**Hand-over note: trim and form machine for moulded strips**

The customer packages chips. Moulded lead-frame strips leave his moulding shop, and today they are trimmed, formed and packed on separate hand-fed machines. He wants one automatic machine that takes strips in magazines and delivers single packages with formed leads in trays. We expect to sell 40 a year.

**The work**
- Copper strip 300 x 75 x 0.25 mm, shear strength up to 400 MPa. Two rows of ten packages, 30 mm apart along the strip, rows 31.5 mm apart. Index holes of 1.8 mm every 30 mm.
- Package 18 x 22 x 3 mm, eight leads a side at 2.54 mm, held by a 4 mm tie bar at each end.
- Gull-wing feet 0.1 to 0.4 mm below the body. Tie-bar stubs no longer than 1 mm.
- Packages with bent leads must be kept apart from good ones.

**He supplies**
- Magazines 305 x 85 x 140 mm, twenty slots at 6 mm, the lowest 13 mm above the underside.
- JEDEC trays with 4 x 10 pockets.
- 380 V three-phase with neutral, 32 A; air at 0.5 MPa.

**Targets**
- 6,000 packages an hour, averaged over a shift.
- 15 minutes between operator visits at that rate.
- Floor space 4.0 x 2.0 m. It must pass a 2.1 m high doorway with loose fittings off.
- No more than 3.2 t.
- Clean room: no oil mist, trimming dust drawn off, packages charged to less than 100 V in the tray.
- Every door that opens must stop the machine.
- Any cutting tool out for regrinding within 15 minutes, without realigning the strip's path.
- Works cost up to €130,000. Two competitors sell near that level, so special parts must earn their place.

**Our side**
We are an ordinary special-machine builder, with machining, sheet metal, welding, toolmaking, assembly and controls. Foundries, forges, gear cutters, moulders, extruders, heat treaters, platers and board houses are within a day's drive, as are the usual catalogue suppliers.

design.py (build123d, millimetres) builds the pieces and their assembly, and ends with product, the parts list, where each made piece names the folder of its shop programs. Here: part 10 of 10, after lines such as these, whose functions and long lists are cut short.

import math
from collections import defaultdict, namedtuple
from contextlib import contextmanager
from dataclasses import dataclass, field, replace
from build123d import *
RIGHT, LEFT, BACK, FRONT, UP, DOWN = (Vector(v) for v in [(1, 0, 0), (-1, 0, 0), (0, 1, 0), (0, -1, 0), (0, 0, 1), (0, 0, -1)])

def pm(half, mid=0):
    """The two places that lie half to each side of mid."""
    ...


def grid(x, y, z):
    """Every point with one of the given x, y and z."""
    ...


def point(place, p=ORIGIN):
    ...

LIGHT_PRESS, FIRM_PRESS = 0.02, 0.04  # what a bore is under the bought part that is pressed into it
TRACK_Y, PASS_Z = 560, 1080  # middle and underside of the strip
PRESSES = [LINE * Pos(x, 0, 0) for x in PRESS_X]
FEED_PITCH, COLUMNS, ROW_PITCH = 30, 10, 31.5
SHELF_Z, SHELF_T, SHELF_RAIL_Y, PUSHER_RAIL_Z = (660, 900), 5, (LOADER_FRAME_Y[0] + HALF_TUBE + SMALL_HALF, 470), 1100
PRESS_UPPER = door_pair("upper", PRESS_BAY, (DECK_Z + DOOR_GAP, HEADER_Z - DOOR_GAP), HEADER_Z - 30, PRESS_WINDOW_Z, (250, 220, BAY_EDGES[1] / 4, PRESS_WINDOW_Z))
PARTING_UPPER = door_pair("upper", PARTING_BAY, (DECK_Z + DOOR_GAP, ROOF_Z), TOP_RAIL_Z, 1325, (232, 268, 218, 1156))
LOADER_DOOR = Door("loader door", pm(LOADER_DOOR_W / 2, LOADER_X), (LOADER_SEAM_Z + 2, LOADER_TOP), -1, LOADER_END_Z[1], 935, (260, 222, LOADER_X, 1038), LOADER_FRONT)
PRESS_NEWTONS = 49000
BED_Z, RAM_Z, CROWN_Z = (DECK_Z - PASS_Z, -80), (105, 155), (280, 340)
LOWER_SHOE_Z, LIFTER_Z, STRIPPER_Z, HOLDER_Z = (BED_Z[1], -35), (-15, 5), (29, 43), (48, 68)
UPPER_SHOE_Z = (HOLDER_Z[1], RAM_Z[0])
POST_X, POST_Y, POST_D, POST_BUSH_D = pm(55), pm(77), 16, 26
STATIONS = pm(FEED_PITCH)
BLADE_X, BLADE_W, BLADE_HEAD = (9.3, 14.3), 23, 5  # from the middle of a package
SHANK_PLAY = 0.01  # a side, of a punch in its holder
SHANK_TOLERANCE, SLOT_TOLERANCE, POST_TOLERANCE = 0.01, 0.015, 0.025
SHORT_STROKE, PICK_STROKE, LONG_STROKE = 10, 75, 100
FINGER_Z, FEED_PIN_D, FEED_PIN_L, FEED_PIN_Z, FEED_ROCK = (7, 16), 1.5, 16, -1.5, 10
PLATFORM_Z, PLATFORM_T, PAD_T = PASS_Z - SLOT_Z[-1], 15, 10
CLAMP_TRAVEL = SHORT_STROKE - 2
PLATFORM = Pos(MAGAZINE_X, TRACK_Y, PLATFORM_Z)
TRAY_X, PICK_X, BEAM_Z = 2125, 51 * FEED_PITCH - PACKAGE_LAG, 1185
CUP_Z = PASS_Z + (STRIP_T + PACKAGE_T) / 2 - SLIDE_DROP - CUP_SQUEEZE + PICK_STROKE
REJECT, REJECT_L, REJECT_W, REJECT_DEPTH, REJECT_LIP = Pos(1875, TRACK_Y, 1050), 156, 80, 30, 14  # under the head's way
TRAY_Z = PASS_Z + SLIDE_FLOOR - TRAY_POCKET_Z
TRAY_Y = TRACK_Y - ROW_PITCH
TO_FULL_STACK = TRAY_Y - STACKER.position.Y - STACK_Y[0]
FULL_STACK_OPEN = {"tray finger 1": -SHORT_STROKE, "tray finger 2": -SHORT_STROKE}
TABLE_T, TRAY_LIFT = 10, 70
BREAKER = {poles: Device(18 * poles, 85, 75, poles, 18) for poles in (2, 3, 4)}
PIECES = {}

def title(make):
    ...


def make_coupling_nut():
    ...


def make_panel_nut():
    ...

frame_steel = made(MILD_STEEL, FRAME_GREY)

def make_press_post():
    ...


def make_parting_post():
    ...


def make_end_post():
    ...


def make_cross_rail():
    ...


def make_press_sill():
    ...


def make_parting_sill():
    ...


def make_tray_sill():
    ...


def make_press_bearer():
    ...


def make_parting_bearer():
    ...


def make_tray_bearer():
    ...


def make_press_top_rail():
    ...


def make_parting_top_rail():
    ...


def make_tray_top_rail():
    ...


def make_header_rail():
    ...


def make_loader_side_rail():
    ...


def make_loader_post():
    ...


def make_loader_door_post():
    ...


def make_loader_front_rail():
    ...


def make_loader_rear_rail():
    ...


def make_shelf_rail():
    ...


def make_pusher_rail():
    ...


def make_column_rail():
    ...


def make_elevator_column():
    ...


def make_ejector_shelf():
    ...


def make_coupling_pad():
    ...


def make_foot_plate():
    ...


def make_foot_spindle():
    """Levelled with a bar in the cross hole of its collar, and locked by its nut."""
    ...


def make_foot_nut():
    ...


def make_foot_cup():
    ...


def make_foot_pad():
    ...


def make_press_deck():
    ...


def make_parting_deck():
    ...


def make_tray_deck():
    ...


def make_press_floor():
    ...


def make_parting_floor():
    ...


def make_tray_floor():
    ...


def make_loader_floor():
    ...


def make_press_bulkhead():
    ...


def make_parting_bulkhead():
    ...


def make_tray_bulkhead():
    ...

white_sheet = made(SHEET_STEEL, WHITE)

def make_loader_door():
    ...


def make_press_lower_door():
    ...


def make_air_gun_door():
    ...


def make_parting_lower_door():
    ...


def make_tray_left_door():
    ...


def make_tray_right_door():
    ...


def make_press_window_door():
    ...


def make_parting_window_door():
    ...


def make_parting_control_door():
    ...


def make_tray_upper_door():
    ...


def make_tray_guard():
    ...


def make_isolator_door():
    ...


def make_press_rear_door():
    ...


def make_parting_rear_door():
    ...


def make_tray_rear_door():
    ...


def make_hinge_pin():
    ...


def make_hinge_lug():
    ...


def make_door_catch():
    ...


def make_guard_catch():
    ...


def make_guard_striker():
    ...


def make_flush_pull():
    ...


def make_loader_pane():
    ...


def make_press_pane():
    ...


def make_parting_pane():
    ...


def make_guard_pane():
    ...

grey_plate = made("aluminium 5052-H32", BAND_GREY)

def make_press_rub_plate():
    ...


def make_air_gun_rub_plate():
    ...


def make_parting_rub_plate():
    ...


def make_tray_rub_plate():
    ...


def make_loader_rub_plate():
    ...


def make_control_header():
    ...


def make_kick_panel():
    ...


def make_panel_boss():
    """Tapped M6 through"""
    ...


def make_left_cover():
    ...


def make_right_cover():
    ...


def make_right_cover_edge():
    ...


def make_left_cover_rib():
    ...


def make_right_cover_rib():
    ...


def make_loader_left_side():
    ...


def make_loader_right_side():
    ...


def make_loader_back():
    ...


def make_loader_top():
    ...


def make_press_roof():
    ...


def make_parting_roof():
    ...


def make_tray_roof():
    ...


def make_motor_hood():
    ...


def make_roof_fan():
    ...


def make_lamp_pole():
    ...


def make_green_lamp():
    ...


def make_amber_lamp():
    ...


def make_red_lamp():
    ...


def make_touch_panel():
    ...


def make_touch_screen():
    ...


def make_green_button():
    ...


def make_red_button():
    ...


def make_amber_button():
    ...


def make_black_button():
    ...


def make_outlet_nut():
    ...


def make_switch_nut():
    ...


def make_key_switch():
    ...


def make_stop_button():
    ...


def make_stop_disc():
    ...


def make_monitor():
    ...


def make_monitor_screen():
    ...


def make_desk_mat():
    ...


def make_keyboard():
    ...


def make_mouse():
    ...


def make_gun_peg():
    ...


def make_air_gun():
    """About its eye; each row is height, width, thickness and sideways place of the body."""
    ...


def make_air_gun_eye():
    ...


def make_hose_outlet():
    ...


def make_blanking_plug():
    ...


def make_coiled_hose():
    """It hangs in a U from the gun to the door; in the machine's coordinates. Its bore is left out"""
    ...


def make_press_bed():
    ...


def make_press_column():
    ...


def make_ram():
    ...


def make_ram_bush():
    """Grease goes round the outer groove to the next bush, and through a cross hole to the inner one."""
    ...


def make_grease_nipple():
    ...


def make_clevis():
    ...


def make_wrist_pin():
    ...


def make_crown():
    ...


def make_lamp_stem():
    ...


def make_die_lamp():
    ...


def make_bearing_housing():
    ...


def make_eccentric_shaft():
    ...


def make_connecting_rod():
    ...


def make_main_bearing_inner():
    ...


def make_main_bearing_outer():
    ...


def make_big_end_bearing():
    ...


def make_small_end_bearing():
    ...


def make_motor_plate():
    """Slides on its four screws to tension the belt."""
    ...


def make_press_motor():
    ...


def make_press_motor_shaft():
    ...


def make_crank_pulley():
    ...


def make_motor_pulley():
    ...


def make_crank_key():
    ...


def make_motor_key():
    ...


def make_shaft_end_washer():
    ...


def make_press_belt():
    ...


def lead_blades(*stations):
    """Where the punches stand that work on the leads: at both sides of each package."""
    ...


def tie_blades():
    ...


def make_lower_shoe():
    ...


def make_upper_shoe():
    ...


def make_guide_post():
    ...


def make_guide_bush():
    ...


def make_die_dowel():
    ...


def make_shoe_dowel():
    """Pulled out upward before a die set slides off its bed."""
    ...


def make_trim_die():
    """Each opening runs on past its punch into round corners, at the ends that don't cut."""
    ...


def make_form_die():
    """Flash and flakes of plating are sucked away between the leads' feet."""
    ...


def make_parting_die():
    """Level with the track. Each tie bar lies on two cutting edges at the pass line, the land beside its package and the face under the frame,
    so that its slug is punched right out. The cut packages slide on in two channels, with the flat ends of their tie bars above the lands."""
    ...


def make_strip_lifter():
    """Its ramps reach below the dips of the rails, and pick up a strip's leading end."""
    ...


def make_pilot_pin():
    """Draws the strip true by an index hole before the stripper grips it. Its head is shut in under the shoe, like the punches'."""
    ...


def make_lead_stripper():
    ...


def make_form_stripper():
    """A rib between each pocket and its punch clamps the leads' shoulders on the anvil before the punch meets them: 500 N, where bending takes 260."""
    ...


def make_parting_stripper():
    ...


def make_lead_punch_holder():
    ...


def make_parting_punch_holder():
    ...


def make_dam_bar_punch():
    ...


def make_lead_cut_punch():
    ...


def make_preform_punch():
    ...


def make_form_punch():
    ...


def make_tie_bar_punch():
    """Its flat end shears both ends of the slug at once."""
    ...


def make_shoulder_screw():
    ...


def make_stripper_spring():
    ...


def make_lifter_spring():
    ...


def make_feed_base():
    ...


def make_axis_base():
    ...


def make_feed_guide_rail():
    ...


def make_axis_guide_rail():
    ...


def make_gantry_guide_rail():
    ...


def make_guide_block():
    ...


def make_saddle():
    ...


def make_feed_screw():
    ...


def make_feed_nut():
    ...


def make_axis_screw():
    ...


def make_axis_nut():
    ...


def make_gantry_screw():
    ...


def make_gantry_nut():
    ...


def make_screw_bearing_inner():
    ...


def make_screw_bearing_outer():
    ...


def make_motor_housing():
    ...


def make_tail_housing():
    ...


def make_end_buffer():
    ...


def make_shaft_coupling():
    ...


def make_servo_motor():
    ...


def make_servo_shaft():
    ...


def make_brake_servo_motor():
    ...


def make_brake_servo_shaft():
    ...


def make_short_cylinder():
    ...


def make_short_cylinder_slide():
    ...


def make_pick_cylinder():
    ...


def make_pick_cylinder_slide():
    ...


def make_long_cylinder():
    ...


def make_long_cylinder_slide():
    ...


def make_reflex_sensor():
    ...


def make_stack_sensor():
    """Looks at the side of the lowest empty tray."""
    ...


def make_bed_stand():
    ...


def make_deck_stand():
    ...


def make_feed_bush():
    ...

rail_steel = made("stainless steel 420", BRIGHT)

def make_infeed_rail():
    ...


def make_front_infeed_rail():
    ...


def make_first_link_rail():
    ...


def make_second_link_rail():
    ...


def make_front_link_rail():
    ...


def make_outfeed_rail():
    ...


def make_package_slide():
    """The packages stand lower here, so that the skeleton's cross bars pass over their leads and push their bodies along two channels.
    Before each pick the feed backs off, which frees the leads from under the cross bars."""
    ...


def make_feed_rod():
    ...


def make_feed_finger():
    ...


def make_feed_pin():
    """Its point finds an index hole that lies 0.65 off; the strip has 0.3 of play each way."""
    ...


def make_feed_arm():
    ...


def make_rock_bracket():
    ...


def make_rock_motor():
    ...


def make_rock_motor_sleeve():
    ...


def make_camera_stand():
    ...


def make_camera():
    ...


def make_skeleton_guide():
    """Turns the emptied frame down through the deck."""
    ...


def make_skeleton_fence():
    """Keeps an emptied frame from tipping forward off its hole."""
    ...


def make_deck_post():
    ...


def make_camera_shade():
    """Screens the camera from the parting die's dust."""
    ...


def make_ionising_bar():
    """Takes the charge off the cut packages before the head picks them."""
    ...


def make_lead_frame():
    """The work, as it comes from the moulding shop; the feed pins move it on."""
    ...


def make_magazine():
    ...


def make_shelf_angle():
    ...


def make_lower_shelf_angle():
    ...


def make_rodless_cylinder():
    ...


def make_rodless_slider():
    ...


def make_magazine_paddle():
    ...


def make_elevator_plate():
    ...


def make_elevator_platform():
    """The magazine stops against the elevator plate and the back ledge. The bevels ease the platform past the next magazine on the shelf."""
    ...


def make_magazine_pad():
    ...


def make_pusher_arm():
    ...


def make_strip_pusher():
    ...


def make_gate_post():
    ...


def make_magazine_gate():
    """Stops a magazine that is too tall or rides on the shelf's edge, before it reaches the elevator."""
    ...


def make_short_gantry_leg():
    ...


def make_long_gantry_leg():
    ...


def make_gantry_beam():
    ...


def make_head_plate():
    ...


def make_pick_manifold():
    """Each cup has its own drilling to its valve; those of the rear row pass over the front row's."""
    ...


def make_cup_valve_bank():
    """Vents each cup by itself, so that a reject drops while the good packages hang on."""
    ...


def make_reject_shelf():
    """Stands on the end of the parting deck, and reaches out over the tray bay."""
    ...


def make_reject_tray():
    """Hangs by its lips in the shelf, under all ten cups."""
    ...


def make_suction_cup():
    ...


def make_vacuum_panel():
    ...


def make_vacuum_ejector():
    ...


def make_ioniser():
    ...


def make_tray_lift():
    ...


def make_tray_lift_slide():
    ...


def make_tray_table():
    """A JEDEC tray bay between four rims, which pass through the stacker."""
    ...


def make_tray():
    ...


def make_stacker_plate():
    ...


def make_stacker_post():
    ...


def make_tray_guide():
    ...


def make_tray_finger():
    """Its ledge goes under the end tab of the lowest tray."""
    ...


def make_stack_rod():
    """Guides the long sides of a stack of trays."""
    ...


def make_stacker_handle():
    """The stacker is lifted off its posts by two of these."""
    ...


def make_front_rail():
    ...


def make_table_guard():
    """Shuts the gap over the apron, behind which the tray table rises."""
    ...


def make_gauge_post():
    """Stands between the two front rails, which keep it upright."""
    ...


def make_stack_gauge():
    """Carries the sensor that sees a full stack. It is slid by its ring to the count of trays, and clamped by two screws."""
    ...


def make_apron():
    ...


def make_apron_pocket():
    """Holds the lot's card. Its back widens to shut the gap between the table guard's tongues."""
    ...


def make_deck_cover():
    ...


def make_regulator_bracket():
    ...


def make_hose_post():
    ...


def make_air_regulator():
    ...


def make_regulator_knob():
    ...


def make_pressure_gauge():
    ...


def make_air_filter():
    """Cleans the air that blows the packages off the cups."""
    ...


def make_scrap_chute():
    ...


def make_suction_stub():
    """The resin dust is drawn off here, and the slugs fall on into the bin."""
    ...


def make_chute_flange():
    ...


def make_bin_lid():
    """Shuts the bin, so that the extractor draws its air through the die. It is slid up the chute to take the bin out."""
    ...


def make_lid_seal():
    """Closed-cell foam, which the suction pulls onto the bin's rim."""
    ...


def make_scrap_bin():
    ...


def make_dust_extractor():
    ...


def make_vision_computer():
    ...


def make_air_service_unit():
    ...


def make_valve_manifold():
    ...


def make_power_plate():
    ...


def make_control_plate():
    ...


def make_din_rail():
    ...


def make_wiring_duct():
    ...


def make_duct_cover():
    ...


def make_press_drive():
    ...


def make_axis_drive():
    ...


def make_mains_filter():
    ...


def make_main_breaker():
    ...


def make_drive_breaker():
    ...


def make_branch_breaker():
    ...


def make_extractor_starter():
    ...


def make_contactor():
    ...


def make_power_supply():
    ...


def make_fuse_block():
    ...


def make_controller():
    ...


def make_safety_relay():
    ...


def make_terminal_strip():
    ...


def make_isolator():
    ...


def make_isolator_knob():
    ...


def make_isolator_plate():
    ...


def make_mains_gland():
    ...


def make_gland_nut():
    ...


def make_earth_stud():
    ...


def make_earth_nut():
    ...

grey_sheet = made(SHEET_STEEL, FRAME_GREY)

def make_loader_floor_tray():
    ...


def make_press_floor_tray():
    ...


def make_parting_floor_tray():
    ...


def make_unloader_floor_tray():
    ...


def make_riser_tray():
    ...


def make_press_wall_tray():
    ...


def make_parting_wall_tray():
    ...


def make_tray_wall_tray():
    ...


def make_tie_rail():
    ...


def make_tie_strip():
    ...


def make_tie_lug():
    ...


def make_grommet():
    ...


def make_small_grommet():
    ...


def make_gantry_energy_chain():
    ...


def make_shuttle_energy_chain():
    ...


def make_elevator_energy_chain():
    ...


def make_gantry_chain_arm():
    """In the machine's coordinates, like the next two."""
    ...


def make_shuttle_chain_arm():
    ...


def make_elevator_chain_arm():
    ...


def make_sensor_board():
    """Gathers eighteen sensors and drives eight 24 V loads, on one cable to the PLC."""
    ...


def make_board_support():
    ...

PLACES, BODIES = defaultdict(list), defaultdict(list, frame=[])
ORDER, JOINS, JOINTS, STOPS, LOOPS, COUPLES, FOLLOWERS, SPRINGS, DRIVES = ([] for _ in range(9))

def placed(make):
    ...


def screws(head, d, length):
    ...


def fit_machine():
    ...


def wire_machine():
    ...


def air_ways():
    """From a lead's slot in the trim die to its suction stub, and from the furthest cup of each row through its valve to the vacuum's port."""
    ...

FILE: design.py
def die_tolerances():
    """The flanks of the punches' shanks and of their slots are finished on the wire; the shoes' bores are finished in one setting."""
    flanks = grid(sum(BLADE_X) / 2, pm(BLADE_W / 2), sum(HOLDER_Z) / 2)
    features = {title(make): [{"at": q, "place": SHANK_TOLERANCE} for q in flanks]
                for make in (make_dam_bar_punch, make_lead_cut_punch, make_preform_punch, make_form_punch, make_tie_bar_punch)}
    for make, blades in ((make_lead_punch_holder, lead_blades(*STATIONS)), (make_parting_punch_holder, tie_blades())):
        features[title(make)] = [{"at": point(at, q + BACK * math.copysign(SHANK_PLAY, q.Y)), "place": SLOT_TOLERANCE} for at in blades for q in flanks]
    for make, z, d in ((make_lower_shoe, LOWER_SHOE_Z, POST_D - FIRM_PRESS), (make_upper_shoe, UPPER_SHOE_Z, POST_BUSH_D - LIGHT_PRESS)):
        features[title(make)] = [{"at": q, "d": d, "position": POST_TOLERANCE} for q in grid(POST_X, POST_Y, sum(z) / 2)]
    return {name: {"features": listed_features} for name, listed_features in features.items()}


def cranks(turn):
    return {f"crank {n}": turn for n in (1, 2, 3)}


if __name__ == "__main__":
    fit_machine()
    assembly = Compound(children=[
        *placed(make_press_post),  # Press post
        *placed(make_cross_rail),  # Cross rail
        *placed(make_press_sill),  # Press sill
        *placed(make_press_bearer),  # Press bearer
        *placed(make_press_top_rail),  # Press top rail
        *placed(make_header_rail),  # Header rail
        *placed(make_foot_plate),  # Foot plate
        *placed(make_hinge_pin),  # Hinge pin
        *placed(make_isolator_plate),  # Isolator plate
        *placed(make_press_floor),  # Press floor
        *placed(make_press_floor_tray),  # Press floor tray
        *placed(make_riser_tray),  # Riser tray
        *placed(make_tie_rail),  # Tie rail
        *placed(make_tie_strip),  # Tie strip
        *placed(make_tie_lug),  # Tie lug
        *placed(make_foot_cup),  # Foot cup
        *placed(make_foot_spindle),  # Foot spindle
        *placed(make_foot_nut),  # Foot nut
        *placed(make_foot_pad),  # Foot pad
        *placed(make_power_plate),  # Power plate
        *placed(make_wiring_duct),  # Wiring duct
        *placed(make_press_drive),  # Press drive
        *placed(make_mains_filter),  # Mains filter
        *placed(make_din_rail),  # Din rail
        *placed(make_terminal_strip),  # Terminal strip
        *placed(make_main_breaker),  # Main breaker
        *placed(make_contactor),  # Contactor
        *placed(make_drive_breaker),  # Drive breaker
        *placed(make_branch_breaker),  # Branch breaker
        *placed(make_extractor_starter),  # Extractor starter
        *placed(make_duct_cover),  # Duct cover
        *placed(make_press_deck),  # Press deck
        *placed(make_parting_post),  # Parting post
        *placed(make_end_post),  # End post
        *placed(make_parting_sill),  # Parting sill
        *placed(make_tray_sill),  # Tray sill
        *placed(make_parting_bearer),  # Parting bearer
        *placed(make_tray_bearer),  # Tray bearer
        *placed(make_parting_top_rail),  # Parting top rail
        *placed(make_tray_top_rail),  # Tray top rail
        *placed(make_parting_floor),  # Parting floor
        *placed(make_tray_floor),  # Tray floor
        *placed(make_unloader_floor_tray),  # Unloader floor tray
        *placed(make_parting_floor_tray),  # Parting floor tray
        *placed(make_tray_deck),  # Tray deck
        *placed(make_control_plate),  # Control plate
        *placed(make_axis_drive),  # Axis drive
        *placed(make_power_supply),  # Power supply
        *placed(make_fuse_block),  # Fuse block
        *placed(make_safety_relay),  # Safety relay
        *placed(make_controller),  # Controller
        *placed(make_parting_deck),  # Parting deck
        *placed(make_coupling_nut),  # Coupling nut
        *placed(make_camera_stand),  # Camera stand
        *placed(make_camera),  # Camera
        *placed(make_press_bed),  # Press bed
        *placed(make_feed_bush),  # Feed bush
        *placed(make_bed_stand),  # Bed stand
        *placed(make_reflex_sensor),  # Reflex sensor
        *placed(make_press_column),  # Press column
        *placed(make_ram),  # Ram
        *placed(make_ram_bush),  # Ram bush
        *placed(make_grease_nipple),  # Grease nipple
        *placed(make_clevis),  # Clevis
        *placed(make_crown),  # Crown
        *placed(make_eccentric_shaft),  # Eccentric shaft
        *placed(make_connecting_rod),  # Connecting rod
        *placed(make_big_end_bearing),  # Big end bearing
        *placed(make_small_end_bearing),  # Small end bearing
        *placed(make_main_bearing_inner),  # Main bearing inner
        *placed(make_main_bearing_outer),  # Main bearing outer
        *placed(make_bearing_housing),  # Bearing housing
        *placed(make_wrist_pin),  # Wrist pin
        *placed(make_motor_plate),  # Motor plate
        *placed(make_press_motor),  # Press motor
        *placed(make_press_motor_shaft),  # Press motor shaft
        *placed(make_motor_key),  # Motor key
        *placed(make_motor_pulley),  # Motor pulley
        *placed(make_shaft_end_washer),  # Shaft end washer
        *placed(make_crank_key),  # Crank key
        *placed(make_crank_pulley),  # Crank pulley
        *placed(make_press_belt),  # Press belt
        *placed(make_deck_stand),  # Deck stand
        *placed(make_outfeed_rail),  # Outfeed rail
        *placed(make_second_link_rail),  # Second link rail
        *placed(make_front_link_rail),  # Front link rail
        *placed(make_first_link_rail),  # First link rail
        *placed(make_infeed_rail),  # Infeed rail
        *placed(make_front_infeed_rail),  # Front infeed rail
        *placed(make_package_slide),  # Package slide
        *placed(make_lead_frame),  # Lead frame
        *placed(make_feed_base),  # Feed base
        *placed(make_feed_guide_rail),  # Feed guide rail
        *placed(make_guide_block),  # Guide block
        *placed(make_feed_screw),  # Feed screw
        *placed(make_feed_nut),  # Feed nut
        *placed(make_saddle),  # Saddle
        *placed(make_screw_bearing_inner),  # Screw bearing inner
        *placed(make_screw_bearing_outer),  # Screw bearing outer

        *placed(make_motor_housing),  # Motor housing
        *placed(make_end_buffer),  # End buffer
        *placed(make_tail_housing),  # Tail housing
        *placed(make_shaft_coupling),  # Shaft coupling
        *placed(make_servo_motor),  # Servo motor
        *placed(make_servo_shaft),  # Servo shaft
        *placed(make_feed_arm),  # Feed arm
        *placed(make_rock_bracket),  # Rock bracket
        *placed(make_rock_motor),  # Rock motor
        *placed(make_rock_motor_sleeve),  # Rock motor sleeve
        *placed(make_feed_rod),  # Feed rod
        *placed(make_feed_finger),  # Feed finger
        *placed(make_feed_pin),  # Feed pin
        *placed(make_skeleton_guide),  # Skeleton guide
        *placed(make_lamp_stem),  # Lamp stem
        *placed(make_die_lamp),  # Die lamp
        *placed(make_skeleton_fence),  # Skeleton fence
        *placed(make_reject_shelf),  # Reject shelf
        *placed(make_deck_post),  # Deck post
        *placed(make_camera_shade),  # Camera shade
        *placed(make_ionising_bar),  # Ionising bar
        *placed(make_lower_shoe),  # Lower shoe
        *placed(make_guide_post),  # Guide post
        *placed(make_die_dowel),  # Die dowel
        *placed(make_shoe_dowel),  # Shoe dowel
        *placed(make_trim_die),  # Trim die
        *placed(make_lifter_spring),  # Lifter spring
        *placed(make_strip_lifter),  # Strip lifter
        *placed(make_shoulder_screw),  # Shoulder screw
        *placed(make_upper_shoe),  # Upper shoe
        *placed(make_guide_bush),  # Guide bush
        *placed(make_lead_punch_holder),  # Lead punch holder
        *placed(make_dam_bar_punch),  # Dam bar punch
        *placed(make_lead_cut_punch),  # Lead cut punch
        *placed(make_stripper_spring),  # Stripper spring
        *placed(make_lead_stripper),  # Lead stripper
        *placed(make_pilot_pin),  # Pilot pin
        *placed(make_form_die),  # Form die
        *placed(make_preform_punch),  # Preform punch
        *placed(make_form_punch),  # Form punch
        *placed(make_form_stripper),  # Form stripper
        *placed(make_parting_die),  # Parting die
        *placed(make_parting_punch_holder),  # Parting punch holder
        *placed(make_tie_bar_punch),  # Tie bar punch
        *placed(make_parting_stripper),  # Parting stripper
        *placed(make_short_gantry_leg),  # Short gantry leg
        *placed(make_long_gantry_leg),  # Long gantry leg
        *placed(make_gantry_beam),  # Gantry beam
        *placed(make_gantry_guide_rail),  # Gantry guide rail
        *placed(make_gantry_screw),  # Gantry screw
        *placed(make_gantry_nut),  # Gantry nut
        *placed(make_head_plate),  # Head plate
        *placed(make_pick_cylinder),  # Pick cylinder
        *placed(make_pick_cylinder_slide),  # Pick cylinder slide
        *placed(make_pick_manifold),  # Pick manifold
        *placed(make_suction_cup),  # Suction cup
        *placed(make_cup_valve_bank),  # Cup valve bank
        *placed(make_gantry_energy_chain),  # Gantry energy chain
        *placed(make_gantry_chain_arm),  # Gantry chain arm
        *placed(make_vacuum_panel),  # Vacuum panel
        *placed(make_ioniser),  # Ioniser
        *placed(make_vacuum_ejector),  # Vacuum ejector
        *placed(make_axis_base),  # Axis base
        *placed(make_axis_guide_rail),  # Axis guide rail
        *placed(make_axis_screw),  # Axis screw
        *placed(make_axis_nut),  # Axis nut
        *placed(make_tray_lift),  # Tray lift
        *placed(make_tray_lift_slide),  # Tray lift slide
        *placed(make_shuttle_energy_chain),  # Shuttle energy chain
        *placed(make_shuttle_chain_arm),  # Shuttle chain arm
        *placed(make_tray_table),  # Tray table
        *placed(make_tray),  # Tray
        *placed(make_stacker_post),  # Stacker post
        *placed(make_stacker_plate),  # Stacker plate
        *placed(make_stack_sensor),  # Stack sensor
        *placed(make_short_cylinder),  # Short cylinder
        *placed(make_short_cylinder_slide),  # Short cylinder slide
        *placed(make_tray_finger),  # Tray finger
        *placed(make_tray_guide),  # Tray guide
        *placed(make_stack_rod),  # Stack rod
        *placed(make_stacker_handle),  # Stacker handle
        *placed(make_deck_cover),  # Deck cover
        *placed(make_regulator_bracket),  # Regulator bracket
        *placed(make_hose_post),  # Hose post
        *placed(make_air_regulator),  # Air regulator
        *placed(make_regulator_knob),  # Regulator knob
        *placed(make_pressure_gauge),  # Pressure gauge
        *placed(make_air_filter),  # Air filter
        *placed(make_apron),  # Apron
        *placed(make_apron_pocket),  # Apron pocket
        *placed(make_table_guard),  # Table guard
        *placed(make_front_rail),  # Front rail
        *placed(make_gauge_post),  # Gauge post
        *placed(make_stack_gauge),  # Stack gauge
        *placed(make_reject_tray),  # Reject tray
        *placed(make_loader_side_rail),  # Loader side rail
        *placed(make_loader_post),  # Loader post
        *placed(make_loader_door_post),  # Loader door post
        *placed(make_loader_front_rail),  # Loader front rail
        *placed(make_loader_rear_rail),  # Loader rear rail
        *placed(make_shelf_rail),  # Shelf rail
        *placed(make_pusher_rail),  # Pusher rail
        *placed(make_column_rail),  # Column rail
        *placed(make_elevator_column),  # Elevator column
        *placed(make_ejector_shelf),  # Ejector shelf
        *placed(make_coupling_pad),  # Coupling pad
        *placed(make_loader_floor),  # Loader floor
        *placed(make_loader_floor_tray),  # Loader floor tray
        *placed(make_brake_servo_motor),  # Brake servo motor
        *placed(make_brake_servo_shaft),  # Brake servo shaft
        *placed(make_long_cylinder),  # Long cylinder
        *placed(make_long_cylinder_slide),  # Long cylinder slide
        *placed(make_magazine_pad),  # Magazine pad
        *placed(make_elevator_plate),  # Elevator plate
        *placed(make_elevator_platform),  # Elevator platform
        *placed(make_elevator_chain_arm),  # Elevator chain arm
        *placed(make_elevator_energy_chain),  # Elevator energy chain
        *placed(make_magazine),  # Magazine
        *placed(make_pusher_arm),  # Pusher arm
        *placed(make_strip_pusher),  # Strip pusher
        *placed(make_shelf_angle),  # Shelf angle
        *placed(make_gate_post),  # Gate post
        *placed(make_magazine_gate),  # Magazine gate
        *placed(make_lower_shelf_angle),  # Lower shelf angle
        *placed(make_rodless_cylinder),  # Rodless cylinder
        *placed(make_rodless_slider),  # Rodless slider
        *placed(make_magazine_paddle),  # Magazine paddle
        *placed(make_press_bulkhead),  # Press bulkhead
        *placed(make_press_wall_tray),  # Press wall tray
        *placed(make_grommet),  # Grommet
        *placed(make_board_support),  # Board support
        *placed(make_sensor_board),  # Sensor board
        *placed(make_parting_bulkhead),  # Parting bulkhead
        *placed(make_parting_wall_tray),  # Parting wall tray
        *placed(make_tray_bulkhead),  # Tray bulkhead
        *placed(make_tray_wall_tray),  # Tray wall tray
        *placed(make_earth_stud),  # Earth stud
        *placed(make_earth_nut),  # Earth nut
        *placed(make_small_grommet),  # Small grommet
        *placed(make_mains_gland),  # Mains gland
        *placed(make_gland_nut),  # Gland nut
        *placed(make_hose_outlet),  # Hose outlet
        *placed(make_outlet_nut),  # Outlet nut
        *placed(make_isolator),  # Isolator
        *placed(make_isolator_knob),  # Isolator knob
        *placed(make_dust_extractor),  # Dust extractor
        *placed(make_vision_computer),  # Vision computer
        *placed(make_air_service_unit),  # Air service unit
        *placed(make_valve_manifold),  # Valve manifold
        *placed(make_chute_flange),  # Chute flange
        *placed(make_scrap_chute),  # Scrap chute
        *placed(make_suction_stub),  # Suction stub
        *placed(make_bin_lid),  # Bin lid
        *placed(make_lid_seal),  # Lid seal
        *placed(make_scrap_bin),  # Scrap bin
        *placed(make_loader_back),  # Loader back
        *placed(make_loader_left_side),  # Loader left side
        *placed(make_loader_top),  # Loader top
        *placed(make_loader_right_side),  # Loader right side
        *placed(make_kick_panel),  # Kick panel
        *placed(make_panel_boss),  # Panel boss
        *placed(make_loader_rub_plate),  # Loader rub plate
        *placed(make_left_cover),  # Left cover
        *placed(make_left_cover_rib),  # Left cover rib
        *placed(make_right_cover),  # Right cover
        *placed(make_right_cover_edge),  # Right cover edge
        *placed(make_right_cover_rib),  # Right cover rib
        *placed(make_press_roof),  # Press roof
        *placed(make_motor_hood),  # Motor hood
        *placed(make_lamp_pole),  # Lamp pole
        *placed(make_green_lamp),  # Green lamp
        *placed(make_amber_lamp),  # Amber lamp
        *placed(make_red_lamp),  # Red lamp
        *placed(make_parting_roof),  # Parting roof
        *placed(make_roof_fan),  # Roof fan
        *placed(make_tray_roof),  # Tray roof
        *placed(make_monitor),  # Monitor
        *placed(make_monitor_screen),  # Monitor screen
        *placed(make_desk_mat),  # Desk mat
        *placed(make_keyboard),  # Keyboard
        *placed(make_mouse),  # Mouse
        *placed(make_door_catch),  # Door catch
        *placed(make_guard_catch),  # Guard catch
        *placed(make_loader_door),  # Loader door
        *placed(make_hinge_lug),  # Hinge lug
        *placed(make_loader_pane),  # Loader pane
        *placed(make_flush_pull),  # Flush pull
        *placed(make_press_lower_door),  # Press lower door
        *placed(make_press_rub_plate),  # Press rub plate
        *placed(make_air_gun_door),  # Air gun door
        *placed(make_air_gun_rub_plate),  # Air gun rub plate
        *placed(make_gun_peg),  # Gun peg
        *placed(make_blanking_plug),  # Blanking plug
        *placed(make_air_gun),  # Air gun
        *placed(make_air_gun_eye),  # Air gun eye
        *placed(make_coiled_hose),  # Coiled hose
        *placed(make_parting_lower_door),  # Parting lower door
        *placed(make_parting_rub_plate),  # Parting rub plate
        *placed(make_tray_left_door),  # Tray left door
        *placed(make_tray_rub_plate),  # Tray rub plate
        *placed(make_tray_right_door),  # Tray right door
        *placed(make_press_window_door),  # Press window door
        *placed(make_press_pane),  # Press pane
        *placed(make_parting_window_door),  # Parting window door
        *placed(make_parting_pane),  # Parting pane
        *placed(make_parting_control_door),  # Parting control door
        *placed(make_green_button),  # Green button
        *placed(make_amber_button),  # Amber button
        *placed(make_black_button),  # Black button
        *placed(make_key_switch),  # Key switch
        *placed(make_stop_disc),  # Stop disc
        *placed(make_stop_button),  # Stop button
        *placed(make_switch_nut),  # Switch nut
        *placed(make_tray_guard),  # Tray guard
        *placed(make_guard_pane),  # Guard pane
        *placed(make_guard_striker),  # Guard striker
        *placed(make_tray_upper_door),  # Tray upper door
        *placed(make_control_header),  # Control header
        *placed(make_touch_panel),  # Touch panel
        *placed(make_touch_screen),  # Touch screen
        *placed(make_panel_nut),  # Panel nut
        *placed(make_red_button),  # Red button
        *placed(make_isolator_door),  # Isolator door
        *placed(make_press_rear_door),  # Press rear door
        *placed(make_parting_rear_door),  # Parting rear door
        *placed(make_tray_rear_door),  # Tray rear door
        *screws("Button", 4, 8),  # Button screw M4x8
        *screws("Button", 5, 10),  # Button screw M5x10
        *screws("Button", 5, 12),  # Button screw M5x12
        *screws("Button", 6, 12),  # Button screw M6x12
        *screws("Button", 6, 50),  # Button screw M6x50
        *screws("Cap", 4, 20),  # Cap screw M4x20
        *screws("Cap", 5, 12),  # Cap screw M5x12
        *screws("Cap", 5, 16),  # Cap screw M5x16
        *screws("Cap", 5, 20),  # Cap screw M5x20
        *screws("Cap", 5, 35),  # Cap screw M5x35
        *screws("Cap", 6, 16),  # Cap screw M6x16
        *screws("Cap", 6, 20),  # Cap screw M6x20
        *screws("Cap", 6, 25),  # Cap screw M6x25
        *screws("Cap", 6, 35),  # Cap screw M6x35
        *screws("Cap", 6, 70),  # Cap screw M6x70
        *screws("Cap", 8, 20),  # Cap screw M8x20
        *screws("Cap", 8, 35),  # Cap screw M8x35
        *screws("Cap", 8, 40),  # Cap screw M8x40
        *screws("Cap", 10, 25),  # Cap screw M10x25
        *screws("Cap", 10, 30),  # Cap screw M10x30
        *screws("Cap", 10, 40),  # Cap screw M10x40
        *screws("Cap", 12, 70),  # Cap screw M12x70
        *screws("Cap", 16, 70),  # Cap screw M16x70
        *screws("Flat", 5, 12),  # Flat screw M5x12
        *screws("Set", 6, 10),  # Set screw M6x10
        *screws("Set", 6, 20),  # Set screw M6x20
    ])

    product = {
        "name": "Automatic trim and form system",
        "yearly": 40,
        "pieces": PIECES,
        "bodies": BODIES,
        "joins": JOINS,
        "joints": JOINTS,
        "stops": STOPS,
        "loops": LOOPS,
        "couples": COUPLES,
        "followers": FOLLOWERS,
        "springs": SPRINGS,
        "drives": DRIVES,
        "tolerances": die_tolerances(),
        "tools": [
            *({"on": f"Ram-{n + 1}", "at": point(at, (0, 0, RAM_Z[0])), "payload_kg": 15} for n, at in enumerate(PRESSES)),
            {"on": "Elevator platform-1", "at": point(PLATFORM), "payload_kg": 4},
            {"on": "Pick manifold-1", "at": (TRAY_X, TRACK_Y, CUP_Z), "payload_kg": 0.1},
            {"on": "Tray table-1", "at": (TRAY_X, TRAY_Y, TRAY_Z), "payload_kg": 10},
        ],
        "harnesses": wire_machine(),
        "order": ORDER,
        "show": [
            {"move": {"feed rock": -FEED_ROCK, **{door.name: 85 for door in (*PRESS_UPPER, *PARTING_UPPER, LOADER_DOOR)}}, "seconds": 0.6},
            {"move": {"feed": 8, "gantry": TRAY_X - PICK_X}, "seconds": 1, "steady": True},
            {"move": {"feed": 16, "pick head": PICK_STROKE, "strip pusher": -LONG_STROKE, "paddle": 600}, "seconds": 1, "steady": True},
            {"move": {"feed": 20, "pick head": 0, "strip pusher": 0}, "seconds": 0.5, "steady": True},
            {"move": {"feed": 24, "gantry": TRAY_X - REJECT.position.X, "elevator": 48}, "seconds": 0.5, "steady": True},
            {"move": {"feed": 26, "elevator": 72}, "seconds": 0.25, "steady": True},
            {"move": {"feed": FEED_PITCH, "gantry": 75, "elevator": 114}, "seconds": 0.5, "steady": True},
            {"move": {**cranks(180), "feed rock": 0, "pick head": PICK_STROKE}, "seconds": 0.5},
            {"move": {**cranks(360), "feed": 0, "pick head": 0, **FULL_STACK_OPEN}, "seconds": 0.5},
            {"move": {**cranks(1080), "gantry": 0, "shuttle": TO_FULL_STACK, "elevator": SHELF_Z[0] - PLATFORM_Z}, "seconds": 1.2},
            {"move": {"tray lift": TRAY_LIFT, "magazine clamp": -CLAMP_TRAVEL}, "seconds": 0.5},
        ],
        "spec": {
            "size": [3480, 1770, 2100],
            "grams": 2700000,
            "volts": 380,
            "watts": 9000,
            "bar": 5,
            "rpm": 100,
            "loads": [{"joint": "ram 1", "newtons": PRESS_NEWTONS}, {"on": "Ram-1", "newtons": PRESS_NEWTONS, "way": UP, "at": point(PRESSES[0], (0, 0, RAM_Z[0]))}],
            "flows": air_ways(),  # their pressures are under the room's
            "mates": [["Tray-1", "JEDEC tray"], ["Tray table-1", "tray bay", (TRAY_X, TRAY_Y, TRAY_Z), UP]],
        },
    }
